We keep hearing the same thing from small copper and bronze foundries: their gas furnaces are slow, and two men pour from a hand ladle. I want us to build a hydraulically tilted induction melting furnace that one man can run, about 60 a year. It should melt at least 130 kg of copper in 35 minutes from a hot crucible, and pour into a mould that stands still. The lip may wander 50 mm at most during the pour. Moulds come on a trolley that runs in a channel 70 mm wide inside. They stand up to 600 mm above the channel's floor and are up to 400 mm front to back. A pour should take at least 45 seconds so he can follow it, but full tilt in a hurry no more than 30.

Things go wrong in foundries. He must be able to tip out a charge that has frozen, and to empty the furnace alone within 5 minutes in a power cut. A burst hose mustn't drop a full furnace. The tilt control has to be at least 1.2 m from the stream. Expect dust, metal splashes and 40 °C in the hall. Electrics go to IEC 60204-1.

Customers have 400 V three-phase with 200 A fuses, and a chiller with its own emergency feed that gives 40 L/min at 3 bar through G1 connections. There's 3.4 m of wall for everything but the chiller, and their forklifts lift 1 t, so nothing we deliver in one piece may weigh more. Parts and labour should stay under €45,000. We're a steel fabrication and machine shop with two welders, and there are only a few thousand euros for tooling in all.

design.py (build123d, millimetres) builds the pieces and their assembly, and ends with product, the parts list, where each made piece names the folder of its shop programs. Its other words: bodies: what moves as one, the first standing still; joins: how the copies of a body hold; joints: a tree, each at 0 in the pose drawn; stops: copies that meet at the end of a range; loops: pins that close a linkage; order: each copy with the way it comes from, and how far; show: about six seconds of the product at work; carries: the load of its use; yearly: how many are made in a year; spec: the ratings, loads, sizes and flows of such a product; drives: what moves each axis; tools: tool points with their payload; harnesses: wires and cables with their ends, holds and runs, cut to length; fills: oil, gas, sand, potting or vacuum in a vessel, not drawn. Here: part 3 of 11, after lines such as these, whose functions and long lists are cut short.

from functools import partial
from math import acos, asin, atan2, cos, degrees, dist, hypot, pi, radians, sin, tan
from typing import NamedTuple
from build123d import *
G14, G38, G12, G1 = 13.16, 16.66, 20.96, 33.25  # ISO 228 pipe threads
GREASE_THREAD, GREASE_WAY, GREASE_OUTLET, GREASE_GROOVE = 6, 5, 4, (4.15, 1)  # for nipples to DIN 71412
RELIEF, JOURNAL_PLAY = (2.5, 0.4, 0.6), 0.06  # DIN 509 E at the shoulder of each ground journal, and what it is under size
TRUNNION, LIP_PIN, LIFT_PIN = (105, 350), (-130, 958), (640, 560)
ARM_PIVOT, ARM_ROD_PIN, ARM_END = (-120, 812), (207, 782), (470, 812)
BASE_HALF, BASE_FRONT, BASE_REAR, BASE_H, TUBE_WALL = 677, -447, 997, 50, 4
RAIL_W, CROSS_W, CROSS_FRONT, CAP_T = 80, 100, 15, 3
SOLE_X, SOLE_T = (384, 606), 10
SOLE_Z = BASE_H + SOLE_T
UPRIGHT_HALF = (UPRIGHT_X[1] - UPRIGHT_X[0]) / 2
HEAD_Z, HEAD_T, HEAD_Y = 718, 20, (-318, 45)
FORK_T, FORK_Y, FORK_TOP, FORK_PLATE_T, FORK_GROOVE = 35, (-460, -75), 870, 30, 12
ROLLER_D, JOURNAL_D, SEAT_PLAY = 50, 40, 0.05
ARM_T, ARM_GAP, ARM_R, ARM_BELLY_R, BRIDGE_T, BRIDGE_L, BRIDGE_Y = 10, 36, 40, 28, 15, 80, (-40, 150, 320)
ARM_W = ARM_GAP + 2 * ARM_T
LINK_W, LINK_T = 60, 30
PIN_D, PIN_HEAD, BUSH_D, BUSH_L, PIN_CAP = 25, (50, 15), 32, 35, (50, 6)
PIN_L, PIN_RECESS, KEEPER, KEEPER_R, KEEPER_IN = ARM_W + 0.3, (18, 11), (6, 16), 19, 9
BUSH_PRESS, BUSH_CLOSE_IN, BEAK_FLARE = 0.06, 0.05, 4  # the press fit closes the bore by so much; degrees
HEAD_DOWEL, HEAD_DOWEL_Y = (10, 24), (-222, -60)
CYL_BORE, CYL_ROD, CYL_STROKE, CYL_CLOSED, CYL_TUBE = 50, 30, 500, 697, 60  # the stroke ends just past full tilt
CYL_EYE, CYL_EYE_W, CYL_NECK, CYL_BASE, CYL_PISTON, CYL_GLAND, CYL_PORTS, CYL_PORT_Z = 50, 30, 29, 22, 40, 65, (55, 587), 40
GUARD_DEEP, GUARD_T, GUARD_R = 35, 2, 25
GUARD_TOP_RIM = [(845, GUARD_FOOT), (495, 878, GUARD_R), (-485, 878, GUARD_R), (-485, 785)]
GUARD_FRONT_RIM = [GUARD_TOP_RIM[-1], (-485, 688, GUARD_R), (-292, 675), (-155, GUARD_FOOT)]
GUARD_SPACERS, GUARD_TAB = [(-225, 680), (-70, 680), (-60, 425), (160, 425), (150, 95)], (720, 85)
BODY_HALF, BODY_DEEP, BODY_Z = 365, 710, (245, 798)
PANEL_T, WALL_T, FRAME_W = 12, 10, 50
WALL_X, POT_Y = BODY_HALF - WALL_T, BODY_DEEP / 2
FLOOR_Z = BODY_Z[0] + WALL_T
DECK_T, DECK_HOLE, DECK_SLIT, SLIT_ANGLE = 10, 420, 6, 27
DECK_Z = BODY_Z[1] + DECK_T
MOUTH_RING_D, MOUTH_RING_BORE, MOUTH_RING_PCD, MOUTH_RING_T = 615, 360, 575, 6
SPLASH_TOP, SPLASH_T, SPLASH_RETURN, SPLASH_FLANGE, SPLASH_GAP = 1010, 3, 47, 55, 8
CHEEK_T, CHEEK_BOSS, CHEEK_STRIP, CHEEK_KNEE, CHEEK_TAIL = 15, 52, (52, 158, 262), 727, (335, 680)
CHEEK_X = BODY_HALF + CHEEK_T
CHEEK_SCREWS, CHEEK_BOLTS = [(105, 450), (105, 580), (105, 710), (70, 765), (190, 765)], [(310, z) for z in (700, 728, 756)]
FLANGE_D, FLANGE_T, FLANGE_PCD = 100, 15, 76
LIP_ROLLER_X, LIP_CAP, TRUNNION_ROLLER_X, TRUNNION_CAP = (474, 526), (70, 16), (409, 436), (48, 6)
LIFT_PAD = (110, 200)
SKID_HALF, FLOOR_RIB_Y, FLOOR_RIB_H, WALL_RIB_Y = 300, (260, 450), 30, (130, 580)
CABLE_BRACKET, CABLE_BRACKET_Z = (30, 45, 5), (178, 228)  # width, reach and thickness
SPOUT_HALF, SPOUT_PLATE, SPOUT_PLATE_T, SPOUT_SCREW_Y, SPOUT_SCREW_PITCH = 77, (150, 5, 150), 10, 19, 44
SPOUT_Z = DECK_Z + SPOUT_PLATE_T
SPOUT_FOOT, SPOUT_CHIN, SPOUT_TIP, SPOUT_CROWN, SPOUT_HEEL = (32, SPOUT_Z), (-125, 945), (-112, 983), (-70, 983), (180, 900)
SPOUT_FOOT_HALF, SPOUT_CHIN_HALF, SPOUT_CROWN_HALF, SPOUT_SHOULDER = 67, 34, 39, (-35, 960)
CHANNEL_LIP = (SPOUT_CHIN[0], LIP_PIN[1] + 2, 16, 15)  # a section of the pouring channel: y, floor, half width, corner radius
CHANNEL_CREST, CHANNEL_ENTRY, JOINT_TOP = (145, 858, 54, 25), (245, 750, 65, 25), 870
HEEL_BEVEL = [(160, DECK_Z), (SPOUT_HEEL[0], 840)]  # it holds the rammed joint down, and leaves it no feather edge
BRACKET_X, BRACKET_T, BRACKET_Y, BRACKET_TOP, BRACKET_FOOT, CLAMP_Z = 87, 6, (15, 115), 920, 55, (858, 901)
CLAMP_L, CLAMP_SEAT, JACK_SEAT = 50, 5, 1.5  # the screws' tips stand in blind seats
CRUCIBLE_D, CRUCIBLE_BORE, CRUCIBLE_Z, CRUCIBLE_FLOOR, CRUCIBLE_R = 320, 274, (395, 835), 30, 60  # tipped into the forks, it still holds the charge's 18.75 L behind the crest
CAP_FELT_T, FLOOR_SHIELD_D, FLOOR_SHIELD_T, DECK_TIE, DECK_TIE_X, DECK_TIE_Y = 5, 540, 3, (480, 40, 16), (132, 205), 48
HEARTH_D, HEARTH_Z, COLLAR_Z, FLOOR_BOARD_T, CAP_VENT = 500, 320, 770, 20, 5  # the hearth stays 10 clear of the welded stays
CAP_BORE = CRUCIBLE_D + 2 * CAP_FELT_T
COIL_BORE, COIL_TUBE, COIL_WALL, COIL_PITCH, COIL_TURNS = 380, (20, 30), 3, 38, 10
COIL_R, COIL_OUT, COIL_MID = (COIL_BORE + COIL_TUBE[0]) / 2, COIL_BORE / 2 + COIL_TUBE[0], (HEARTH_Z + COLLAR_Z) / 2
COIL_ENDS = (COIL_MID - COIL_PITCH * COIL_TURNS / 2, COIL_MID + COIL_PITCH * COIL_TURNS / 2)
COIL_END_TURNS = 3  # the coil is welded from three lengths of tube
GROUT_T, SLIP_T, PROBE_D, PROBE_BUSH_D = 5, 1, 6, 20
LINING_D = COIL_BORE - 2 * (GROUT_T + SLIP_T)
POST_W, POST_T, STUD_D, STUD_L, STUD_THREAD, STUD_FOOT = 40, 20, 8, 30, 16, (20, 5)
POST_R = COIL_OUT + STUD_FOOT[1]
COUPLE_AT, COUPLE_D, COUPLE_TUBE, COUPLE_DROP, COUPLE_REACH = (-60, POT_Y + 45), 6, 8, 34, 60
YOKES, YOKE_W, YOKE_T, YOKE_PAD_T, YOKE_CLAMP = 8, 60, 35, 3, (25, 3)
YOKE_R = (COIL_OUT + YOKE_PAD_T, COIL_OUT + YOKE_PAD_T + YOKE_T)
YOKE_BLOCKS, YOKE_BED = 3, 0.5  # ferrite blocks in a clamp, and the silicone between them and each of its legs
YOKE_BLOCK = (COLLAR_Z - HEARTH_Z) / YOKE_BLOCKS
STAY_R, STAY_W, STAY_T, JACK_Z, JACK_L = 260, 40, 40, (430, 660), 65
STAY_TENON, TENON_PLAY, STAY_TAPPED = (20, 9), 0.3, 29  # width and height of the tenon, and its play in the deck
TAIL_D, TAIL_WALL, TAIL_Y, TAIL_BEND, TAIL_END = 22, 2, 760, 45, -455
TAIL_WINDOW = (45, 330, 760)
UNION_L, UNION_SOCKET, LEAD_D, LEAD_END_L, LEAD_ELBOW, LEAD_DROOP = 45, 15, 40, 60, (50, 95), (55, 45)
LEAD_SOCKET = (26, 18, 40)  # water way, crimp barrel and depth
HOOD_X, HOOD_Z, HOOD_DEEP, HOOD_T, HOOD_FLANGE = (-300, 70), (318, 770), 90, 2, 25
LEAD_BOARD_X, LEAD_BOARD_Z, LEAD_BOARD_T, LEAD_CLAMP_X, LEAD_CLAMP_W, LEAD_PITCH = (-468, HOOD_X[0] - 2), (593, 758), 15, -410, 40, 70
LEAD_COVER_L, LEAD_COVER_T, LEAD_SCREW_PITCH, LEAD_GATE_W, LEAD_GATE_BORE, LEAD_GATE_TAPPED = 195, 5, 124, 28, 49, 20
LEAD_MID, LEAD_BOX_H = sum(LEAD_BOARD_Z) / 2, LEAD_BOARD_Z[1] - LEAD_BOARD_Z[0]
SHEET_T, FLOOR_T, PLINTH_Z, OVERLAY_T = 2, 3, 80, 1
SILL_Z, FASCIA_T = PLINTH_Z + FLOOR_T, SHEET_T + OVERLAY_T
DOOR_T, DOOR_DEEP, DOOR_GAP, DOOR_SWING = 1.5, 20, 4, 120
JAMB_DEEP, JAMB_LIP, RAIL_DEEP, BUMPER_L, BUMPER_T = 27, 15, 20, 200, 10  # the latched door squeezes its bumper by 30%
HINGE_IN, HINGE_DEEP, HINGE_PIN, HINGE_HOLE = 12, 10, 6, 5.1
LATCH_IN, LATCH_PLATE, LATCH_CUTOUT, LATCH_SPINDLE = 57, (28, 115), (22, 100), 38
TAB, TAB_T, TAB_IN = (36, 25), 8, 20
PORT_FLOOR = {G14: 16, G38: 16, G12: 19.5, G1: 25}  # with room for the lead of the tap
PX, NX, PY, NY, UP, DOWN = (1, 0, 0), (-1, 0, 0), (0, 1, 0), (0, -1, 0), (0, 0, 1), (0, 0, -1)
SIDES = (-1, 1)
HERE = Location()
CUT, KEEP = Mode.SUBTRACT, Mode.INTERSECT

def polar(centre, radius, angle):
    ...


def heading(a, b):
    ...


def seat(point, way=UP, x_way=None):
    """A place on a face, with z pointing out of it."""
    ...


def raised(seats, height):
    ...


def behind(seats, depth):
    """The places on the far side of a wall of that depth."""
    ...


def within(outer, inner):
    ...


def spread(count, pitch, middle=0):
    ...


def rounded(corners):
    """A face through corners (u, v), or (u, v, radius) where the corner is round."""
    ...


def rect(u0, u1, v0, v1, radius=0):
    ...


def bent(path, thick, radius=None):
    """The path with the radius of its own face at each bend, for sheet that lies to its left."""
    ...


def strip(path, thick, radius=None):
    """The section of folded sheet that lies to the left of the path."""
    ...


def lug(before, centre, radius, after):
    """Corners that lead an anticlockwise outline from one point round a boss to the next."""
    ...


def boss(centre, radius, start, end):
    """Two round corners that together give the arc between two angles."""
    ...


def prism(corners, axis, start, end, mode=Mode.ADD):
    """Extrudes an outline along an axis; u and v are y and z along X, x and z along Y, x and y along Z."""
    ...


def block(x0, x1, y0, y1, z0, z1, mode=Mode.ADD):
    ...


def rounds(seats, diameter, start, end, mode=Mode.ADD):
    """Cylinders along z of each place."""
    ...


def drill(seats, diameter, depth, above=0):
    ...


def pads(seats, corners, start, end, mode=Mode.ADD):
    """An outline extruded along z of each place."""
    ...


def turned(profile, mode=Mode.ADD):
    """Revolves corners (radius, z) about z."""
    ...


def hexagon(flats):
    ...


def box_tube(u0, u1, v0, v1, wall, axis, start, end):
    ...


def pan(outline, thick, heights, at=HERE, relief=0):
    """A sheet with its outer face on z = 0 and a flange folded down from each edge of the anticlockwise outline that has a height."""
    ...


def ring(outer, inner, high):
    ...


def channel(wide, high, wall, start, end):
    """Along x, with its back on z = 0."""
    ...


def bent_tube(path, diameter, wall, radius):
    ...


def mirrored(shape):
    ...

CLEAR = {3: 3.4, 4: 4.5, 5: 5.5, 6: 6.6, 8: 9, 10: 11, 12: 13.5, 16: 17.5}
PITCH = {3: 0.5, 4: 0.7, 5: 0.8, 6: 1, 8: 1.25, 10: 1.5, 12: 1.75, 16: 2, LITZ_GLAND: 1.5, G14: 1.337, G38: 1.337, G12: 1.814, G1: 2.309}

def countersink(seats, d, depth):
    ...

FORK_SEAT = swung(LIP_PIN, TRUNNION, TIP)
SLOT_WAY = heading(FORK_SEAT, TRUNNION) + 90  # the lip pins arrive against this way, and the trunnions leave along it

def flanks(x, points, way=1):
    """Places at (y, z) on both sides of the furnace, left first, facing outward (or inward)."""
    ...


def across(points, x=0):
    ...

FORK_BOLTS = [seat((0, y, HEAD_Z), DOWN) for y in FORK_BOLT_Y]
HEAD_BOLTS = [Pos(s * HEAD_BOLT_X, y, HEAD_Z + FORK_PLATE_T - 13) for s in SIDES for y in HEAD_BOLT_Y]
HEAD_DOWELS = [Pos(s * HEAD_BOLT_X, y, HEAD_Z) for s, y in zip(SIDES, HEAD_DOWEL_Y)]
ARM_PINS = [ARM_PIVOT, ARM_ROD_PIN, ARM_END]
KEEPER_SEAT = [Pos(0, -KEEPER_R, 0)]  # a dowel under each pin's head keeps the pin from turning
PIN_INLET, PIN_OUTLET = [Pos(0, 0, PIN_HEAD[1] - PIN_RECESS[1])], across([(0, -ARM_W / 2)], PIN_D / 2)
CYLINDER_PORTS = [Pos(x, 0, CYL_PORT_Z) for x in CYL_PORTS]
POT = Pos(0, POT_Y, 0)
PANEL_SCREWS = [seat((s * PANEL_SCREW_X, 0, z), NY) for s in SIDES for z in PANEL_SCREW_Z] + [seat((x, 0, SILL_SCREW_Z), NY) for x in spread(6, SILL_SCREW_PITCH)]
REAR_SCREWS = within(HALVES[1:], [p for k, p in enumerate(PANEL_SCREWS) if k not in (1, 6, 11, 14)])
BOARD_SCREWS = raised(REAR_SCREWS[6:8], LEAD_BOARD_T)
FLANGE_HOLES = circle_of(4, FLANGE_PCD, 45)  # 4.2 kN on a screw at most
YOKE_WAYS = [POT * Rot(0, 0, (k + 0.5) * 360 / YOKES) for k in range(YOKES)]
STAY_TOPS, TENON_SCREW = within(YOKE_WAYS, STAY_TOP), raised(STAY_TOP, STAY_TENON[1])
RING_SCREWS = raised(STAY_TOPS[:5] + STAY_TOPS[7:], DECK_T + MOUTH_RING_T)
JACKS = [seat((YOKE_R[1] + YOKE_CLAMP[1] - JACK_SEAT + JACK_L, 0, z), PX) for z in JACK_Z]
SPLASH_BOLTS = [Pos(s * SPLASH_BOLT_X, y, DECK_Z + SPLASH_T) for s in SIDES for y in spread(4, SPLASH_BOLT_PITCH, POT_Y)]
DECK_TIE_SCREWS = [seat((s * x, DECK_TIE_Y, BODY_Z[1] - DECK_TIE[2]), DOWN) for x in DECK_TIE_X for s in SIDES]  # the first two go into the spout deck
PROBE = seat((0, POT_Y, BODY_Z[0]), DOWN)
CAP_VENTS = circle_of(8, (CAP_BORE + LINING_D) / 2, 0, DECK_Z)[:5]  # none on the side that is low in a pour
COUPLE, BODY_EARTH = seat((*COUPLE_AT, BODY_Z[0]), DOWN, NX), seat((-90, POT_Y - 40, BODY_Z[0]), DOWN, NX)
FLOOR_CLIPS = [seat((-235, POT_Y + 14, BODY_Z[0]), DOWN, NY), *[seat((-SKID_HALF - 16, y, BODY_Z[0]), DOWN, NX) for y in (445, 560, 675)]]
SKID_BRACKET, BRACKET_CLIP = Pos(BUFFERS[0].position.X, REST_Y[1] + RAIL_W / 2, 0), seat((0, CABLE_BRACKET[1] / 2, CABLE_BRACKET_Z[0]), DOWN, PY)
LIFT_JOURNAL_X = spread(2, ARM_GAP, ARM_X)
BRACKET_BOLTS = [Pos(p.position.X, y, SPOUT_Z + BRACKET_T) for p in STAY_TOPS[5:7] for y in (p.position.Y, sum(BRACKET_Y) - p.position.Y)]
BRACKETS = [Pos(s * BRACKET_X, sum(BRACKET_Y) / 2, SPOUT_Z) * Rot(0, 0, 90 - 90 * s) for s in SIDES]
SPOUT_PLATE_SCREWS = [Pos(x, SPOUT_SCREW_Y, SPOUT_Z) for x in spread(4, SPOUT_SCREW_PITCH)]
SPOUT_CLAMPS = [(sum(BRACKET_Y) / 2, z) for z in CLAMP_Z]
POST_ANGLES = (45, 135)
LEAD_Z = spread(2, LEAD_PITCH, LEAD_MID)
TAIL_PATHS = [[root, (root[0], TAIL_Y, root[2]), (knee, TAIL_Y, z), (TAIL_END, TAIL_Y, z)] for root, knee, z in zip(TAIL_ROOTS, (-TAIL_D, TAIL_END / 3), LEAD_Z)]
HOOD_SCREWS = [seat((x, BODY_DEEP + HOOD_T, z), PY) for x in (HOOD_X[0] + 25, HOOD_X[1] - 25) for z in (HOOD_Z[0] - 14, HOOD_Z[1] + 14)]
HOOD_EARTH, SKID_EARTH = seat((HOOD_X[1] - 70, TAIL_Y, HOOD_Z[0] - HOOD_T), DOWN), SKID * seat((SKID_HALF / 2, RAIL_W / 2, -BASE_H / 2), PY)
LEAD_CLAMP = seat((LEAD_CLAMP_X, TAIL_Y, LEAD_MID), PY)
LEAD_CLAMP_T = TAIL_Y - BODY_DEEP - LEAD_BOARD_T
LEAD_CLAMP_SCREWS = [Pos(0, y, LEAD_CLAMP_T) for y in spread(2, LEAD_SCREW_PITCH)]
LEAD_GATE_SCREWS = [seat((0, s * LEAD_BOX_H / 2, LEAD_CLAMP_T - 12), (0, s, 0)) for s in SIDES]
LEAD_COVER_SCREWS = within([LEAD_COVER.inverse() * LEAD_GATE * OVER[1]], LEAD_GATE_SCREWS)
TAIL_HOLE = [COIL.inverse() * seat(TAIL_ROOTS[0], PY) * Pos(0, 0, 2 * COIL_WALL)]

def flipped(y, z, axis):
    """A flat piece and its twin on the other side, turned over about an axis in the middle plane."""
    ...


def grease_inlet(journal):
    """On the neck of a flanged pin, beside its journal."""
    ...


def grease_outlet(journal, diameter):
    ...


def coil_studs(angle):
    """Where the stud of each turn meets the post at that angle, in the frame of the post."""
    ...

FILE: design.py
def make_fork_plate():
    top = HEAD_Z + FORK_PLATE_T
    with BuildPart() as part:
        block(-UPRIGHT_HALF, UPRIGHT_HALF, HEAD_Y[0] + 8, HEAD_Y[1], HEAD_Z, top)
        block(-FORK_T / 2 - 0.1, FORK_T / 2 + 0.1, *HEAD_Y, top - FORK_GROOVE, top, CUT)
        drill(HEAD_BOLTS, CLEAR[12], FORK_PLATE_T)
        drill(HEAD_BOLTS, 20, 0, FORK_PLATE_T)
        countersink(FORK_BOLTS, 12, FORK_PLATE_T)
        drill(behind(HEAD_DOWELS, 0), HEAD_DOWEL[0], HEAD_DOWEL[1] / 2 + 3)
    return part.part


def make_fork():
    """Its slot catches the lip pin's roller; its rear boss carries the lift arm."""
    r, ramp, foot, back = ROLLER_D / 2 + SEAT_PLAY, SLOT_WAY - 12, HEAD_Z + FORK_PLATE_T - FORK_GROOVE, FORK_Y[1] - ARM_PIVOT[0]
    floor, beak, top = polar(FORK_SEAT, r, ramp - 90), polar(polar(FORK_SEAT, r, SLOT_WAY + BEAK_FLARE + 90), 30, SLOT_WAY + BEAK_FLARE), ARM_PIVOT[1] + back
    with BuildPart() as part:
        prism([(FORK_Y[0], foot, 18), (FORK_Y[1], foot), (FORK_Y[1], top, back), (floor[0] + (top - floor[1]) / tan(radians(ramp)), top, 20),
               *boss(FORK_SEAT, r, ramp - 90, SLOT_WAY + BEAK_FLARE - 270), (*beak, 10), (beak[0], FORK_TOP, 10), (FORK_Y[0], FORK_TOP, 18)], "X", -FORK_T / 2, FORK_T / 2)
        drill(across([ARM_PIVOT], FORK_T / 2), BUSH_D, FORK_T)
        drill(FORK_BOLTS, 12, 46)
    return part.part


def make_arm_cheek():
    """Its pin holes are reamed in line through the welded arm."""
    front, rear = (heading(a, b) + 270 - s * degrees(asin((ARM_R - ARM_BELLY_R) / dist(a, b))) for s, a, b in zip(SIDES, ARM_PINS, ARM_PINS[1:]))
    with BuildPart() as part:
        prism([*boss(ARM_PIVOT, ARM_R, 90, front), *boss(ARM_ROD_PIN, ARM_BELLY_R, front, rear), *boss(ARM_END, ARM_R, rear, 450)], "X", -ARM_T / 2, ARM_T / 2)
        drill(across(ARM_PINS, ARM_T / 2), PIN_D, ARM_T)
        drill(within(across(ARM_PINS, ARM_T / 2), KEEPER_SEAT), CLEAR[KEEPER[0]], ARM_T)
    return part.part


def make_arm_bridge():
    with BuildPart() as part:
        block(-ARM_GAP / 2, ARM_GAP / 2, 0, BRIDGE_L, -BRIDGE_T, 0)
    return part.part


def make_lift_link():
    long = dist(LIFT_PIN, ARM_END)
    with BuildPart() as part:
        prism(rect(-LINK_W / 2, long + LINK_W / 2, -LINK_W / 2, LINK_W / 2, LINK_W / 2), "X", -LINK_T / 2, LINK_T / 2)
        drill(across([(0, 0), (long, 0)], LINK_T / 2), BUSH_D, LINK_T)
    return part.part


def greased_bore(diameter, start, end):
    """Corners (radius, z) down a chamfered bore with a grease groove in its middle."""
    r, (low, high) = diameter / 2, spread(2, GREASE_GROOVE[0], (start + end) / 2)
    return [(r + 0.5, end), (r, end - 0.5), (r, high), (r + GREASE_GROOVE[1], high), (r + GREASE_GROOVE[1], low), (r, low), (r, start + 0.5), (r + 0.5, start)]


def make_pivot_bush():
    """Bored over size, so that it has the pin's running play once it is pressed in."""
    r, half = (BUSH_D + BUSH_PRESS) / 2, BUSH_L / 2
    with BuildPart() as part:
        turned([(r - 0.5, -half), (r, 1.5 - half), (r, half), *greased_bore(PIN_D + BUSH_CLOSE_IN, -half, half)])
    return part.part


def relief(r, shoulder, way):
    """Corners (radius, z) of the undercut, from the shoulder to the journal."""
    wide, deep, corner = RELIEF
    return [(r - deep, shoulder, corner), (r - deep, shoulder + way * (wide - deep / tan(radians(15)))), (r, shoulder + way * wide)]


def make_pivot_pin():
    """Greased through a nipple that is sunk in its head."""
    r, (head, high) = (PIN_D - JOURNAL_PLAY) / 2, PIN_HEAD
    with BuildPart() as part:
        turned([(0, -PIN_L), (r - 1, -PIN_L), (r, 1.5 - PIN_L), *relief(r, 0, -1)[::-1], (head / 2, 0), (head / 2, high - 2), (head / 2 - 2, high), (0, high)])
        drill(behind([HERE], PIN_L), 10, 20)
        drill([Pos(0, 0, high)], *PIN_RECESS)
        drill(PIN_INLET, GREASE_THREAD, 8)
        drill(PIN_INLET, GREASE_WAY, ARM_W / 2 + 6)
        drill(PIN_OUTLET, GREASE_OUTLET, PIN_D / 2)
        drill(behind(KEEPER_SEAT, 0), KEEPER[0], KEEPER_IN + 2)
    return part.part


def make_pin_cap():
    return ring(PIN_CAP[0], CLEAR[10], PIN_CAP[1])


def make_rod_eye_washer():
    return ring(45, PIN_D + 0.5, 2.5)


def cylinder_eye(x, way):
    eye = [seat((x, 0, 0), PY)]
    rounds(eye, CYL_EYE, -CYL_EYE_W / 2, CYL_EYE_W / 2)
    block(x, x + way * CYL_NECK, -CYL_EYE_W / 2, CYL_EYE_W / 2, -0.4 * CYL_EYE, 0.4 * CYL_EYE)
    drill(eye, PIN_D + 0.1, CYL_EYE_W / 2, CYL_EYE_W / 2)


def make_cylinder_barrel():
    axis, front = [seat((0, 0, 0), PX)], CYL_CLOSED - CYL_NECK - 12
    with BuildPart() as part:
        rounds(axis, CYL_TUBE, CYL_NECK, front)
        chamfer(part.edges().filter_by(GeomType.CIRCLE), 2)
        rounds(CYLINDER_PORTS, G38 + 8, -CYL_PORT_Z / 2, 0)
        drill(CYLINDER_PORTS, G38, 12.5)
        drill(CYLINDER_PORTS, 8, CYL_PORT_Z / 2)
        rounds(axis, CYL_BORE, CYL_NECK + CYL_BASE, front - CYL_GLAND, CUT)
        rounds(axis, CYL_ROD + 0.1, front - CYL_GLAND, front, CUT)
        cylinder_eye(0, 1)
    return part.part


def make_cylinder_rod():
    axis, tail = [seat((0, 0, 0), PX)], CYL_NECK + CYL_BASE
    with BuildPart() as part:
        rounds(axis, CYL_BORE - 0.1, tail, tail + CYL_PISTON)
        rounds(axis, CYL_ROD, tail, CYL_CLOSED - CYL_NECK)
        cylinder_eye(CYL_CLOSED, -1)
    return part.part

def make_guard_plate():
    with BuildPart() as part:
        prism(bent(GUARD_TOP_RIM, GUARD_T)[:-1] + bent(GUARD_FRONT_RIM, GUARD_T)[1:], "X", -GUARD_T / 2, GUARD_T / 2)
        drill(across([*GUARD_SPACERS, GUARD_TAB], GUARD_T / 2), CLEAR[8], GUARD_T)
    return part.part


def guard_rim(path):
    half = (GUARD_DEEP - GUARD_T) / 2
    with BuildPart() as part:
        prism(strip(path, GUARD_T), "X", -half, half)
    return part.part


def make_guard_top_rim():
    return guard_rim(GUARD_TOP_RIM)


def make_guard_front_rim():
    return guard_rim(GUARD_FRONT_RIM)


def make_guard_spacer():
    return ring(20, 8, GUARD_DEEP - GUARD_T)


def make_guard_tab():
    with BuildPart() as part:
        block(-20, 20, SOLE_Z - GUARD_TAB[1], 20, -SOLE_T, 0)
        drill([HERE], 8, SOLE_T)
    return part.part


# ================================================================ pieces: furnace body
def make_side_wall():
    with BuildPart() as part:
        block(-WALL_T / 2, WALL_T / 2, PANEL_T, BODY_DEEP - PANEL_T, *BODY_Z)
        drill(across(CHEEK_SCREWS + CHEEK_BOLTS, WALL_T / 2), 10, WALL_T)
    return part.part


def make_body_floor():
    with BuildPart() as part:
        block(-WALL_X, WALL_X, PANEL_T, BODY_DEEP - PANEL_T, BODY_Z[0], FLOOR_Z)
        drill([PROBE], PROBE_BUSH_D, WALL_T)
        drill([COUPLE], G14, WALL_T)
        drill(FLOOR_CLIPS, 5, WALL_T)
    return part.part


def make_skid():
    with BuildPart() as part:
        box_tube(-RAIL_W / 2, RAIL_W / 2, -BASE_H, 0, TUBE_WALL, "X", -SKID_HALF, SKID_HALF)
    return part.part


def make_cable_bracket():
    """Holds the last clip of the sensor cable clear of the skid, so that the loop hangs free at every tilt."""
    (wide, reach, thick), (low, top) = CABLE_BRACKET, CABLE_BRACKET_Z
    with BuildPart() as part:
        prism(strip([(0, top), (0, low), (reach, low)], thick), "X", -wide / 2, wide / 2)
        drill([BRACKET_CLIP], 5, thick)
    return part.part


def make_floor_rib():
    with BuildPart() as part:
        prism([(-SKID_HALF, 0), (-SKID_HALF, -WALL_T), (50 - SKID_HALF, -FLOOR_RIB_H), (SKID_HALF - 50, -FLOOR_RIB_H), (SKID_HALF, -WALL_T), (SKID_HALF, 0)], "Y", -WALL_T / 2, WALL_T / 2)
    return part.part


def make_wall_rib():
    """Stands from floor to ledge behind the cheek or the lift pad, and takes the bending of their pins."""
    with BuildPart() as part:
        block(-FRAME_W / 2, FRAME_W / 2, -WALL_T / 2, WALL_T / 2, FLOOR_Z, BODY_Z[1] - WALL_T)
    return part.part


def make_pivot_cheek():
    """Carries the lip pin and the trunnion at their exact distance."""
    (front, rear, foot), (tail, low) = CHEEK_STRIP, CHEEK_TAIL
    knee, neck = (front, CHEEK_KNEE), (190, BODY_Z[1] - 3)
    with BuildPart() as part:
        prism([(front, foot, 8), (rear, foot, 8), (rear, low, 30), (tail, low, 8), (tail, neck[1], 8), (*neck, 30), *lug(neck, LIP_PIN, CHEEK_BOSS, knee), (*knee, 10)], "X", -CHEEK_T, 0)
        drill(across([LIP_PIN, TRUNNION]), PIN_D, CHEEK_T)
        drill(within(across([TRUNNION]), FLANGE_HOLES), 10, CHEEK_T)
        countersink(within(behind(across([LIP_PIN]), CHEEK_T), FLANGE_HOLES), 10, CHEEK_T)
        countersink(across(CHEEK_SCREWS), 10, CHEEK_T)
        drill(across(CHEEK_BOLTS), CLEAR[10], CHEEK_T)
    return part.part


def make_left_pivot_cheek():
    return mirrored(make_pivot_cheek())


def flanged_pin(journal, diameter, holes):
    """A pin on a spigoted flange; its journal lies between two values of x. The cap's screw plugs the grease way, and ends short of its outlet."""
    r, (start, end) = (diameter - JOURNAL_PLAY) / 2, (x - CHEEK_X for x in journal)
    with BuildPart() as part:
        turned([(0, -8), (PIN_D / 2 - 1, -8), (PIN_D / 2 - 0.02, -7), (PIN_D / 2 - 0.02, 0), (FLANGE_D / 2, 0), (FLANGE_D / 2, FLANGE_T - 1), (FLANGE_D / 2 - 1, FLANGE_T),
                (ROLLER_D / 2 - 0.5, FLANGE_T, 3), (ROLLER_D / 2 - 0.5, start), *relief(r, start, 1), (r, end - 1.5), (r - 1, end), (0, end)])
        drill(raised(FLANGE_HOLES, FLANGE_T), holes, FLANGE_T)
        drill([Pos(0, 0, end)], 10, 24)
        drill([Pos(0, 0, end)], 10 - PITCH[10], end - start + 10)
        drill(grease_inlet(journal), GREASE_THREAD, 8)
        drill(grease_inlet(journal), GREASE_WAY, ROLLER_D / 2)
        drill(grease_outlet(journal, diameter), GREASE_OUTLET, diameter / 2)
    return part.part


def make_lip_pin():
    return flanged_pin(LIP_ROLLER_X, JOURNAL_D, 10)


def make_trunnion():
    return flanged_pin(TRUNNION_ROLLER_X, JOURNAL_D, CLEAR[10])


def make_lift_pin():
    return flanged_pin(LIFT_JOURNAL_X, PIN_D, CLEAR[10])


def roller(journal):
    r, long = ROLLER_D / 2, journal[1] - journal[0] - 0.4
    with BuildPart() as part:
        turned([(r - 0.5, 0), (r, 0.5), (r, long - 0.5), (r - 0.5, long), *greased_bore(JOURNAL_D, 0, long)])
    return part.part


def make_lip_roller():
    return roller(LIP_ROLLER_X)


def make_trunnion_roller():
    return roller(TRUNNION_ROLLER_X)


def roller_cap(diameter, thick):
    with BuildPart() as part:
        turned([(0, 0), (diameter / 2, 0), (diameter / 2, thick - 2), (diameter / 2 - 2, thick), (0, thick)])
        countersink([Pos(0, 0, thick)], 10, thick)
    return part.part


def make_lip_cap():
    return roller_cap(*LIP_CAP)


def make_trunnion_cap():
    return roller_cap(*TRUNNION_CAP)


def make_lift_pad():
    with BuildPart() as part:
        prism(rect(-LIFT_PAD[0] / 2, LIFT_PAD[0] / 2, -LIFT_PAD[1] / 2, LIFT_PAD[1] / 2, 10), "Z", -CHEEK_T, 0)
        drill([HERE], PIN_D, CHEEK_T)
        drill(FLANGE_HOLES, 10, CHEEK_T)
    return part.part


def make_corner_post():
    with BuildPart() as part:
        block(WALL_X - FRAME_W, WALL_X, PANEL_T, PANEL_T + WALL_T, FLOOR_Z, BODY_Z[1])
        drill(PANEL_SCREWS, 8, PANEL_T + WALL_T)
    return part.part


def make_body_sill():
    with BuildPart() as part:
        block(FRAME_W - WALL_X, WALL_X - FRAME_W, PANEL_T, PANEL_T + WALL_T, FLOOR_Z, FLOOR_Z + FRAME_W)
        drill(PANEL_SCREWS, 8, PANEL_T + WALL_T)
    return part.part


def make_deck_ledge():
    with BuildPart() as part:
        block(WALL_X - FRAME_W, WALL_X, PANEL_T + WALL_T, BODY_DEEP - PANEL_T - WALL_T, BODY_Z[1] - WALL_T, BODY_Z[1])
        drill(SPLASH_BOLTS, 10, SPLASH_T + DECK_T + WALL_T)
    return part.part


def make_front_panel():
    """Insulating board, so that the shell is no closed turn round the coil."""
    with BuildPart() as part:
        block(-BODY_HALF, BODY_HALF, 0, PANEL_T, *BODY_Z)
        drill(PANEL_SCREWS, CLEAR[8], PANEL_T)
    return part.part


def make_rear_panel():
    """One of two halves that close round the coil tails."""
    with BuildPart() as part:
        block(0.5, BODY_HALF, BODY_DEEP - PANEL_T, BODY_DEEP, *BODY_Z)
        prism(rect(-TAIL_WINDOW[0], *TAIL_WINDOW, 10), "Y", BODY_DEEP - PANEL_T, BODY_DEEP, CUT)
        drill(REAR_SCREWS, CLEAR[8], PANEL_T)
        drill(within(flipped(BODY_DEEP - PANEL_T / 2, 0, UP), HOOD_SCREWS), 5, PANEL_T + HOOD_T)
    return part.part


def stay_tenon(play=0):
    return rect(STAY_R - play, STAY_R + STAY_T + play, *spread(2, STAY_TENON[0] + 2 * play))


def make_yoke_stay():
    """Welded to the floor, with the deck as the jig; its tenon passes 4.5 kN into the deck. Its jack screws are set to 10 N m (4.2 kN, 92 MPa at their holes); it yields at 39 N m."""
    with BuildPart() as part:
        block(STAY_R, STAY_R + STAY_T, -STAY_W / 2, STAY_W / 2, FLOOR_Z, BODY_Z[1])
        prism(stay_tenon(), "Z", BODY_Z[1], BODY_Z[1] + STAY_TENON[1])
        drill(JACKS, 12, JACK_L)
        drill(TENON_SCREW, 8, STAY_TAPPED)
    return part.part


def floor_layer(low, high, diameter=HEARTH_D):
    """A disc between the yoke stays, pierced for the leak probe and the thermocouple."""
    with BuildPart() as part:
        rounds([POT], diameter, low, high)
        drill([PROBE], PROBE_D + 1, HEARTH_Z)
        drill([COUPLE], COUPLE_TUBE + 2, HEARTH_Z)
    return part.part


def make_floor_shield():
    """Aluminium that keeps the coil's field out of the steel floor, which then takes 30 W instead of 1.5 kW. It is notched round the welds of the stays."""
    half = STAY_W / 2 + STAY_R - HEARTH_D / 2
    with BuildPart() as part:
        add(floor_layer(FLOOR_Z, FLOOR_Z + FLOOR_SHIELD_T, FLOOR_SHIELD_D))
        pads(YOKE_WAYS, rect(HEARTH_D / 2, STAY_R + STAY_T, -half, half, 5), FLOOR_Z, HEARTH_Z, CUT)
    return part.part


def make_floor_board():
    """Keeps the heat of the hearth off the steel floor."""
    return floor_layer(FLOOR_Z + FLOOR_SHIELD_T, FLOOR_Z + FLOOR_SHIELD_T + FLOOR_BOARD_T)


def make_hearth():
    return floor_layer(FLOOR_Z + FLOOR_SHIELD_T + FLOOR_BOARD_T, HEARTH_Z)


def make_thermocouple():
    """Two elements, for control and for the limit, in a closed alumina tube that insulates them from the crucible's foot; under the floor its stem is bent aside."""
    with BuildPart() as part:
        with BuildLine() as sheath:
            FilletPolyline((0, 0, 0), (0, 0, COUPLE_DROP), (COUPLE_REACH, 0, COUPLE_DROP), radius=2.5 * COUPLE_D)
        with BuildSketch():
            Circle(COUPLE_D / 2)
        sweep(path=sheath.line)
        rounds([HERE], COUPLE_TUBE, BODY_Z[0] - CRUCIBLE_Z[0], 0)
        rounds([HERE], G14, -WALL_T, 0)
        prism(hexagon(19), "Z", 0, 7)
        prism(hexagon(14), "Z", 7, 17)
        rounds(across([(0, COUPLE_DROP)], COUPLE_REACH), 9, -30, 0)
    return part.part


def make_leak_probe():
    """Earths crucible and melt by a strap, which comes off to test its contact. Metal that creeps through the lining lets the monitor's current flow from the coil to it."""
    with BuildPart() as part:
        turned([(0, BODY_Z[0] - 25), (PROBE_D / 2, BODY_Z[0] - 25), (PROBE_D / 2, HEARTH_Z), (PROBE_D, HEARTH_Z), (PROBE_D, CRUCIBLE_Z[0]), (0, CRUCIBLE_Z[0])])
    return part.part


def make_probe_bush():
    with BuildPart() as part:
        turned([(CLEAR[PROBE_D] / 2, -WALL_T), (PROBE_BUSH_D / 2 - 0.1, -WALL_T), (PROBE_BUSH_D / 2 - 0.1, 0), (15, 0), (15, 5), (CLEAR[PROBE_D] / 2, 5)])
    return part.part


def coil_length(first, turns):
    """So many turns, from that turn upward."""
    start = COIL_PITCH * (first - COIL_TURNS / 2)
    with BuildPart() as part:
        with BuildLine() as path:
            Helix(COIL_PITCH, COIL_PITCH * turns, COIL_R, (0, 0, start))
        with BuildSketch(Plane((COIL_R, 0, start), PX, NY)):
            Rectangle(*COIL_TUBE)
            Rectangle(*(size - 2 * COIL_WALL for size in COIL_TUBE), mode=CUT)
        sweep(path=path.line, is_frenet=True)
    return part.part


def make_induction_coil():
    return coil_length(COIL_END_TURNS, COIL_TURNS - 2 * COIL_END_TURNS)


def make_coil_end_turns():
    with BuildPart() as part:
        add(coil_length(0, COIL_END_TURNS))
        drill(TAIL_HOLE, TAIL_D, 2 * COIL_WALL + 2)
    return part.part


def make_coil_end_cap():
    with BuildPart() as part:
        block(COIL_BORE / 2, COIL_OUT, -COIL_WALL, 0, *spread(2, COIL_TUBE[1], COIL_ENDS[0] - COIL_MID))
    return part.part


def make_lower_coil_tail():
    return bent_tube(TAIL_PATHS[0], TAIL_D, TAIL_WALL, TAIL_BEND)


def make_upper_coil_tail():
    return bent_tube(TAIL_PATHS[1], TAIL_D, TAIL_WALL, TAIL_BEND)


def make_coil_union():
    """G1 male with a 60 degree cone (ISO 8434-6): current and water pass into the lead's swivel nut."""
    bore = TAIL_D / 2 - TAIL_WALL
    with BuildPart() as part:
        turned([(TAIL_D / 2 + 0.05, 0), (22, 0), (22, UNION_L - 18), (G1 / 2, UNION_L - 18), (G1 / 2, UNION_L - 1.5), (G1 / 2 - 1.5, UNION_L), (bore + 4, UNION_L), (bore, UNION_L - 7),
                (bore, UNION_SOCKET), (TAIL_D / 2 + 0.05, UNION_SOCKET)])
        prism(hexagon(36), "Z", 0, UNION_L, KEEP)
    return part.part


def lead_socket(mouths):
    """The stranded core is crimped into a barrel, which two webs hold in the water's way"""
    bore, barrel, deep = LEAD_SOCKET
    drill(mouths, bore, deep)
    rounds(mouths, barrel, 8 - deep, 0)
    pads(mouths, rect(-2, 2, *spread(2, bore + 2)), 8 - deep, 0)


def make_lead_end():
    """The swivel nut and crimped sleeve of a water-cooled lead."""
    with BuildPart() as part:
        prism(hexagon(41), "Z", -14, 8)
        rounds([HERE], LEAD_D + 4, 8, LEAD_END_L)
        drill([HERE], G1, 14)
        drill([HERE], TAIL_D - 2 * TAIL_WALL, 0, LEAD_END_L)
        lead_socket([Pos(0, 0, LEAD_END_L)])
    return part.part


def make_lead_elbow():
    """The swivel nut, insulated bend and crimped sleeve of a water-cooled lead, which leaves along x."""
    (high, reach), bore = LEAD_ELBOW, TAIL_D - 2 * TAIL_WALL
    outlet = across([(0, high)], reach)
    with BuildPart() as part:
        prism(hexagon(41), "Z", -14, 8)
        drill([HERE], G1, 14)
        drill([HERE], bore, 0, 8)
        add(bent_tube([(0, 0, 8), (0, 0, high), (reach - 50, 0, high)], 30, (30 - bore) / 2, 40))
        rounds(outlet, LEAD_D + 4, -50, 0)
        drill(outlet, bore, 50)
        lead_socket(outlet)
    return part.part


def make_coil_stud():
    """Its broad foot is brazed to a turn of the coil, and spreads the nut's pull over the post."""
    r, (foot, high) = STUD_D / 2, STUD_FOOT
    with BuildPart() as part:
        turned([(0, -STUD_L), (r - 0.8, -STUD_L), (r, 0.8 - STUD_L), (r, 0), (foot / 2, 0), (foot / 2, high - 0.5), (foot / 2 - 0.5, high), (0, high)])
    return part.part


def coil_post(angle):
    with BuildPart() as part:
        block(POST_R, POST_R + POST_T, -POST_W / 2, POST_W / 2, HEARTH_Z - COIL_MID, COLLAR_Z - COIL_MID)
        drill(coil_studs(angle), CLEAR[8], 0, POST_T)
    return part.part


def make_rear_coil_post():
    return coil_post(POST_ANGLES[0])


def make_front_coil_post():
    return coil_post(POST_ANGLES[1])


def make_yoke_pad():
    with BuildPart() as part:
        block(COIL_OUT, YOKE_R[0], -YOKE_W / 2 - 5, YOKE_W / 2 + 5, HEARTH_Z, COLLAR_Z)
    return part.part


def make_yoke():
    """One of three blocks of power ferrite that stand end to end in a clamp, and carry the flux outside the coil.
    At 0.16 T and 10 kHz the three lose about 15 W, and so need no water."""
    (front, back), half, cut = YOKE_R, YOKE_W / 2, YOKE_CLAMP[1]
    with BuildPart() as part:
        prism([(front, -half, 1), (back - cut, -half), (back, cut - half), (back, half - cut), (back - cut, half), (front, half, 1)], "Z", 0, YOKE_BLOCK)
    return part.part


def make_yoke_clamp():
    (leg, thick), half, back = YOKE_CLAMP, YOKE_W / 2 + YOKE_BED, YOKE_R[1]
    with BuildPart() as part:
        prism(strip([(back - leg, half), (back, half), (back, -half), (back - leg, -half)], thick), "Z", HEARTH_Z + 25, COLLAR_Z - 25)
        drill(JACKS, 12.5, JACK_L)
    return part.part


def make_coil_grout():
    return ring(COIL_BORE, LINING_D + 2 * SLIP_T, COLLAR_Z - HEARTH_Z)


def make_slip_layer():
    return ring(LINING_D + 2 * SLIP_T, LINING_D, COLLAR_Z - HEARTH_Z)


def make_backup_lining():
    """Dry silica grain, rammed under and round the crucible; it gives as the crucible grows, and is dug out to reline."""
    with BuildPart() as part:
        turned([(PROBE_D, HEARTH_Z), (LINING_D / 2, HEARTH_Z), (LINING_D / 2, COLLAR_Z), (CRUCIBLE_D / 2, COLLAR_Z), (CRUCIBLE_D / 2, CRUCIBLE_Z[0], CRUCIBLE_R), (PROBE_D, CRUCIBLE_Z[0])])
        drill([POT.inverse() * COUPLE], COUPLE_TUBE, CRUCIBLE_Z[0] - BODY_Z[0])
    return part.part


def pouring_channel(*sections):
    """The room for the metal between these sections."""
    with BuildPart() as part:
        loft([Plane.XZ.offset(-y) * rounded([(-half, z, r), (half, z, r), (half, SPLASH_TOP), (-half, SPLASH_TOP)]) for y, z, half, r in sections], ruled=True)
    return part.part


def crucible_wall():
    (foot, rim), floor = CRUCIBLE_Z, CRUCIBLE_Z[0] + CRUCIBLE_FLOOR
    return [(0, foot), (CRUCIBLE_D / 2, foot, CRUCIBLE_R), (CRUCIBLE_D / 2, rim, 3), (CRUCIBLE_BORE / 2, rim, 3), (CRUCIBLE_BORE / 2, floor, CRUCIBLE_R - 20), (0, floor)]


def make_crucible():
    with BuildPart() as part:
        turned(crucible_wall())
        add(POT.inverse() * pouring_channel(CHANNEL_CREST, CHANNEL_ENTRY), mode=CUT)  # its own wall is the sill, 56 under the rim and 31 above a full melt
    return part.part


def cap_ring(outer, inner):
    """Between the lining and the deck's face; open at the front, for the spout joint."""
    with BuildPart() as part:
        turned(rect(inner / 2, outer / 2, COLLAR_Z, DECK_Z))
        block(-SPOUT_HALF, SPOUT_HALF, -outer, 0, COLLAR_Z, DECK_Z, CUT)
    return part.part


def make_cap_felt():
    """The expansion joint: it keeps the sand in while the hot crucible grows 0.8 a side and 2 upward. No metal reaches it."""
    return cap_ring(CAP_BORE, CRUCIBLE_D)


def make_spout_joint():
    """Rammed between crucible and spout, 15 thick at the least: it laps the crucible's wall under and beside the notch, runs on under the spout's bevelled heel, and rises over the rim as two cheeks.
    It goes in plastic, and sets round the grown crucible in the first heat, so that every later heat presses it shut."""
    with BuildPart() as part:
        rounds([POT], DECK_HOLE, COLLAR_Z, DECK_Z)
        block(-SPOUT_HALF, SPOUT_HALF, 0, POT_Y, COLLAR_Z, DECK_Z, KEEP)
        prism([*HEEL_BEVEL, (SPOUT_HEEL[0], JOINT_TOP), (POT_Y, JOINT_TOP), (POT_Y, DECK_Z)], "X", -SPOUT_HALF, SPOUT_HALF)
        add(POT * revolve(Plane.XZ * rounded([*crucible_wall()[:3], (0, CRUCIBLE_Z[1])]), Axis.Z, mode=Mode.PRIVATE), mode=CUT)
        rounds([POT], CRUCIBLE_BORE, COLLAR_Z, JOINT_TOP, CUT)
        add(pouring_channel(CHANNEL_CREST, CHANNEL_ENTRY), mode=CUT)
    return part.part


def make_top_collar():
    """Fibre board on the yokes, which keeps the top cap's heat off the coil posts."""
    return ring(HEARTH_D, DECK_HOLE, BODY_Z[1] - COLLAR_Z)


def make_top_cap():
    """Seals the dry lining in, and lies 30 under the bolted mouth ring, which keeps it there at full tilt; its vents let the steam out while it dries."""
    with BuildPart() as part:
        add(cap_ring(DECK_HOLE, CAP_BORE))
        drill(CAP_VENTS, CAP_VENT, DECK_Z - COLLAR_Z)
    return part.part


def spout_sector(margin):
    """The wedge of the deck between its two slits, made wider by the margin."""
    apex = POT_Y + margin / sin(radians(SLIT_ANGLE))
    return [(0, apex), *[(s * (apex + 10) * tan(radians(SLIT_ANGLE)), -10) for s in SIDES]]


def deck_plate(margin, mode):
    with BuildPart() as part:
        block(-BODY_HALF, BODY_HALF, 0, BODY_DEEP, BODY_Z[1], DECK_Z)
        drill(raised([POT], DECK_Z), DECK_HOLE, DECK_T)
        drill(SPLASH_BOLTS, CLEAR[10], 30)
        pads(YOKE_WAYS, stay_tenon(TENON_PLAY), BODY_Z[1], DECK_Z, CUT)
        drill(BRACKET_BOLTS, 8, 30)
        drill(DECK_TIE_SCREWS + SPOUT_PLATE_SCREWS, 10, 30)
        prism(spout_sector(margin), "Z", BODY_Z[1], DECK_Z, mode)
    return part.part


def make_deck():
    return deck_plate(DECK_SLIT / 2, CUT)


def make_spout_deck():
    return deck_plate(-DECK_SLIT / 2, KEEP)


def make_deck_tie():
    """Insulating board under the deck's two slits: it ties the spout deck, and with it the tops of the front yoke stays, to the deck without closing a turn."""
    long, wide, thick = DECK_TIE
    with BuildPart() as part:
        prism(rect(-long / 2, long / 2, *spread(2, wide, DECK_TIE_Y), 5), "Z", BODY_Z[1] - thick, BODY_Z[1])
        countersink(DECK_TIE_SCREWS, 10, thick)
    return part.part


def make_mouth_ring_half():
    with BuildPart() as part:
        rounds([POT], MOUTH_RING_D, DECK_Z, DECK_Z + MOUTH_RING_T)
        rounds([POT], MOUTH_RING_BORE, DECK_Z, SPLASH_TOP, CUT)
        prism(spout_sector(DECK_SLIT / 2), "Z", DECK_Z, SPLASH_TOP, CUT)
        split(bisect_by=Plane.YZ.offset(DECK_SLIT / 2))
        drill(RING_SCREWS, CLEAR[8], MOUTH_RING_T)
    return part.part


def make_right_splash_guard():
    inner, t = SPLASH_GAP / 2, SPLASH_T
    foot = (inner, BODY_HALF - SPLASH_FLANGE - 5)
    with BuildPart() as part:
        pan(rect(0, BODY_DEEP, DECK_Z, SPLASH_TOP), t, (SPLASH_FLANGE, BODY_HALF - inner, 0, SPLASH_RETURN), seat((BODY_HALF, 0, 0), PX))
        fillet([e for e in part.edges().filter_by(Axis.Y).group_by(Axis.Z)[-1] if e.center().X < BODY_HALF - SPLASH_RETURN + 1], 8)
        block(inner, foot[1] + t, BODY_DEEP - t, BODY_DEEP, DECK_Z, DECK_Z + 2 * t, CUT)
        prism(strip([(BODY_DEEP - 40, DECK_Z), (BODY_DEEP, DECK_Z), (BODY_DEEP, DECK_Z + 20)], t), "X", *foot)
        drill(SPLASH_BOLTS, CLEAR[10], t)
    return part.part


def make_left_splash_guard():
    return mirrored(make_right_splash_guard())


def make_spout_plate():
    half, front, rear = SPOUT_PLATE
    with BuildPart() as part:
        block(-half, half, front, rear, DECK_Z, SPOUT_Z)
        prism(spout_sector(0), "Z", DECK_Z, SPOUT_Z, KEEP)
        drill(BRACKET_BOLTS, CLEAR[8], 30)
        countersink(SPOUT_PLATE_SCREWS, 10, SPOUT_PLATE_T)
    return part.part


def spout_facets():
    """The planes that narrow the spout's right side toward the lip."""
    foot, chin, tip, shoulder = Vector(SPOUT_FOOT_HALF, *SPOUT_FOOT), Vector(SPOUT_CHIN_HALF, *SPOUT_CHIN), Vector(SPOUT_CROWN_HALF, *SPOUT_TIP), Vector(SPOUT_HALF, *SPOUT_SHOULDER)
    crown, heel = Vector(SPOUT_CROWN_HALF + 8, *SPOUT_CROWN), Vector(SPOUT_HALF, *SPOUT_HEEL)
    return [Plane(a, z_dir=(b - a).cross(c - a)) for a, b, c in ((foot, shoulder, chin), (chin, shoulder, tip), (shoulder, heel, crown))]


def make_spout():
    """Its heel is bedded in the rammed joint. The channel climbs to a crest, which holds the charge back until the lip pins are home, and runs on to the lip, on their axis."""
    step = SPOUT_PLATE[2]
    with BuildPart() as part:
        prism([SPOUT_FOOT, (step, SPOUT_Z), (step, DECK_Z), *HEEL_BEVEL, SPOUT_HEEL, SPOUT_CROWN, SPOUT_TIP, SPOUT_CHIN], "X", 0, SPOUT_HALF)
        for facet in spout_facets():
            split(bisect_by=facet, keep=Keep.BOTTOM)
        mirror(about=Plane.YZ)
        add(pouring_channel(CHANNEL_LIP, CHANNEL_CREST, CHANNEL_ENTRY), mode=CUT)
        drill(flanks(SPOUT_HALF, SPOUT_CLAMPS), CLEAR[10], CLAMP_SEAT)
    return part.part


def make_spout_bracket():
    half, high = (BRACKET_Y[1] - BRACKET_Y[0]) / 2, BRACKET_TOP - SPOUT_Z
    with BuildPart() as part:
        prism(strip([(0, high), (0, 0), (BRACKET_FOOT, 0)], BRACKET_T, 1.5 * BRACKET_T), "Y", -half, half)
        prism([(-half, 0), (half, 0), (half, 20), (20, high, 12), (-20, high, 12), (-half, 20)], "X", 0, BRACKET_FOOT, KEEP)
        drill([BRACKETS[1].inverse() * p for p in BRACKET_BOLTS[2:]], CLEAR[8], BRACKET_T)
        drill(across([(0, z - SPOUT_Z) for z in CLAMP_Z], BRACKET_T), CLEAR[10], BRACKET_T)
    return part.part


def hood_section():
    (low, high), y = HOOD_Z, BODY_DEEP + HOOD_DEEP
    return [(BODY_DEEP, high + HOOD_FLANGE), (BODY_DEEP, high), (y, high), (y, low), (BODY_DEEP, low), (BODY_DEEP, low - HOOD_FLANGE)]


def make_tail_hood():
    with BuildPart() as part:
        prism(strip(hood_section(), HOOD_T, 3), "X", *HOOD_X)
        drill(HOOD_SCREWS, CLEAR[5], HOOD_T)
        drill([HOOD_EARTH], CLEAR[8], HOOD_T)
    return part.part


def make_hood_end():
    y = BODY_DEEP + HOOD_DEEP
    with BuildPart() as part:
        prism([(BODY_DEEP + 1, HOOD_Z[0]), (y, HOOD_Z[0], 3), (y, HOOD_Z[1], 3), (BODY_DEEP + 1, HOOD_Z[1])], "X", -HOOD_T, 0)
    return part.part


def make_slotted_hood_end():
    r = TAIL_D / 2 + 10
    with BuildPart() as part:
        add(make_hood_end())
        for z in LEAD_Z:
            prism(rect(BODY_DEEP - r, TAIL_Y + r, z - r, z + r, r), "X", -HOOD_T, 0, CUT)
    return part.part


def make_lead_board():
    with BuildPart() as part:
        prism(rect(*LEAD_BOARD_X, *LEAD_BOARD_Z, 5), "Y", BODY_DEEP, BODY_DEEP + LEAD_BOARD_T)
        drill(BOARD_SCREWS, CLEAR[8], LEAD_BOARD_T)
        drill(within([LEAD_CLAMP], LEAD_CLAMP_SCREWS), CLEAR[8], 3 * LEAD_CLAMP_T)
    return part.part


def make_lead_clamp():
    """Two halves squeeze the coil tails across a gap of 1."""
    half = LEAD_BOX_H / 2 - LEAD_COVER_T - 1
    with BuildPart() as part:
        block(-LEAD_CLAMP_W / 2, LEAD_CLAMP_W / 2, -half, half, 0.5, LEAD_CLAMP_T)
        drill(across([(y, 0) for y in spread(2, LEAD_PITCH)], LEAD_CLAMP_W / 2), TAIL_D, LEAD_CLAMP_W)
        drill(LEAD_CLAMP_SCREWS, CLEAR[8], LEAD_CLAMP_T)
    return part.part

def make_lead_cover():
    """Shuts the live tails and unions in."""
    start = LEAD_CLAMP_X - LEAD_BOARD_X[1]
    with BuildPart() as part:
        channel(LEAD_BOX_H, 2 * LEAD_CLAMP_T + LEAD_COVER_T - 0.5, LEAD_COVER_T, start, start + LEAD_COVER_L)
        drill(LEAD_COVER_SCREWS, CLEAR[5], LEAD_COVER_T)
        drill(LEAD_CLAMP_SCREWS, CLEAR[8], LEAD_CLAMP_T)
    return part.part


def make_lead_gate():
    """Two halves close the cover's mouth, and its side beyond the board, round the leads' insulated nuts; no gap is wider than 4."""
    half = LEAD_BOX_H / 2 - LEAD_COVER_T - 0.1
    with BuildPart() as part:
        block(-LEAD_GATE_W / 2, LEAD_GATE_W / 2, -half, half, 0.5, LEAD_CLAMP_T)
        drill(across([(y, 0) for y in spread(2, LEAD_PITCH)], LEAD_GATE_W / 2), LEAD_GATE_BORE, LEAD_GATE_W)
        drill(LEAD_GATE_SCREWS, 5, LEAD_GATE_TAPPED)
    return part.part


# ================================================================ pieces: what cabinet and console share
def centred(wide, high, radius=0):
    return rect(-wide / 2, wide / 2, -high / 2, high / 2, radius)


def footprint(half, deep, front, rear):
    """The plan of an enclosure with its front and rear corners cut off by so much."""
    corners = [(front - half, 0), (half - front, 0), (half, front), (half, deep - rear), (half - rear, deep), (rear - half, deep), (-half, deep - rear), (-half, front)]
    return list(dict.fromkeys(corners))


def ports(seats, thread, bore, depth):
    drill(seats, thread, PORT_FLOOR[thread])
    drill(seats, bore, depth)


def shell_post(face, cut, top):
    """A corner of an enclosure, folded in to a jamb with a lip on both sides."""
    corner = [(-cut, 0), (0, cut)] if cut else [(0, 0)]
    with BuildPart() as part:
        prism(strip([(-face - JAMB_LIP, JAMB_DEEP), (-face, JAMB_DEEP), (-face, 0), *corner, (0, face), (-JAMB_DEEP, face), (-JAMB_DEEP, face + JAMB_LIP)], SHEET_T), "Z", SILL_Z, top)
    return part.part


def shell_rail(leaf, low, high, hinged=True):
    """Lies between two posts, below or above a leaf, with holes for a door of either hand."""
    path = [(high, -RAIL_DEEP), (high, 0), (low, 0), (low, -RAIL_DEEP)]
    with BuildPart() as part:
        prism(strip(path[:3] if low == SILL_Z else path, SHEET_T), "X", -leaf.half - DOOR_GAP, leaf.half + DOOR_GAP)
        if hinged:
            drill(leaf.pivots(1) + leaf.pivots(-1), HINGE_HOLE, SHEET_T)
    return part.part


def door_pan(leaf):
    with BuildPart() as part:
        pan(leaf.outline(), DOOR_T, [DOOR_DEEP] * 4)
        drill(leaf.pivots(), HINGE_PIN + 0.2, 0, DOOR_GAP + DOOR_T)
        pads([leaf.lock()], centred(*LATCH_CUTOUT, 2), -DOOR_T, 0, CUT)
    return part.part


def screwed_panel(leaf, rows=2):
    with BuildPart() as part:
        prism(leaf.outline(2), "Z", -SHEET_T, 0)
        drill(leaf.screws(rows), CLEAR[5], SHEET_T)
    return part.part


def make_panel_tab():
    with BuildPart() as part:
        block(TAB_IN + DOOR_GAP - TAB[0], TAB_IN + DOOR_GAP, -TAB[1] / 2, TAB[1] / 2, -SHEET_T - TAB_T, -SHEET_T)
        drill([HERE], 5, SHEET_T + TAB_T)
    return part.part


def make_hinge_pin():
    r, top = HINGE_PIN / 2, DOOR_GAP + DOOR_T + 0.5
    with BuildPart() as part:
        turned([(0, -9.5), (2.5, -9.5), (2.5, 0), (r, 0), (r, top), (5, top), (5, top + 4.5), (0, top + 4.5)])
        prism(hexagon(3), "Z", top + 2, top + 4.5, CUT)
    return part.part


def make_hinge_washer():
    return ring(12, HINGE_PIN + 0.2, DOOR_GAP - 0.05)


def make_door_bumper():
    with BuildPart() as part:
        prism(centred(8, BUMPER_L, 2), "Z", 0, BUMPER_T)
    return part.part


def panel_clip(wide, high, panel):
    """The frame that holds a unit in its cut-out from behind."""
    with BuildPart() as part:
        prism(centred(wide + 6, high + 6, 2), "Z", -panel - 8, -panel)
        prism(centred(wide - 0.64, high - 0.64, 2), "Z", -panel - 8, -panel, CUT)
    return part.part


def make_latch_housing():
    with BuildPart() as part:
        prism(centred(*LATCH_PLATE, 9), "Z", 0, 5)
        fillet(part.edges().group_by(Axis.Z)[-1], 2)
        prism(centred(*(size - 0.6 for size in LATCH_CUTOUT), 2), "Z", -18, 0)
        drill([Pos(0, LATCH_SPINDLE, 5)], 12.1, 23)
        rounds([Pos(0, -LATCH_SPINDLE, 0)], 15, 0, 7)
        pads([Pos(0, -LATCH_SPINDLE, 0)], centred(1.5, 8), 0, 7, CUT)
    return part.part


def make_latch_handle():
    with BuildPart() as part:
        prism([(-9, -64, 3), (9, -64, 3), (9, 10, 8), (-9, 10, 8)], "Z", 5.1, 10)
        rounds([HERE], 16, 10, 12)
        rounds([HERE], 12, -JAMB_DEEP - SHEET_T, 6)
    return part.part
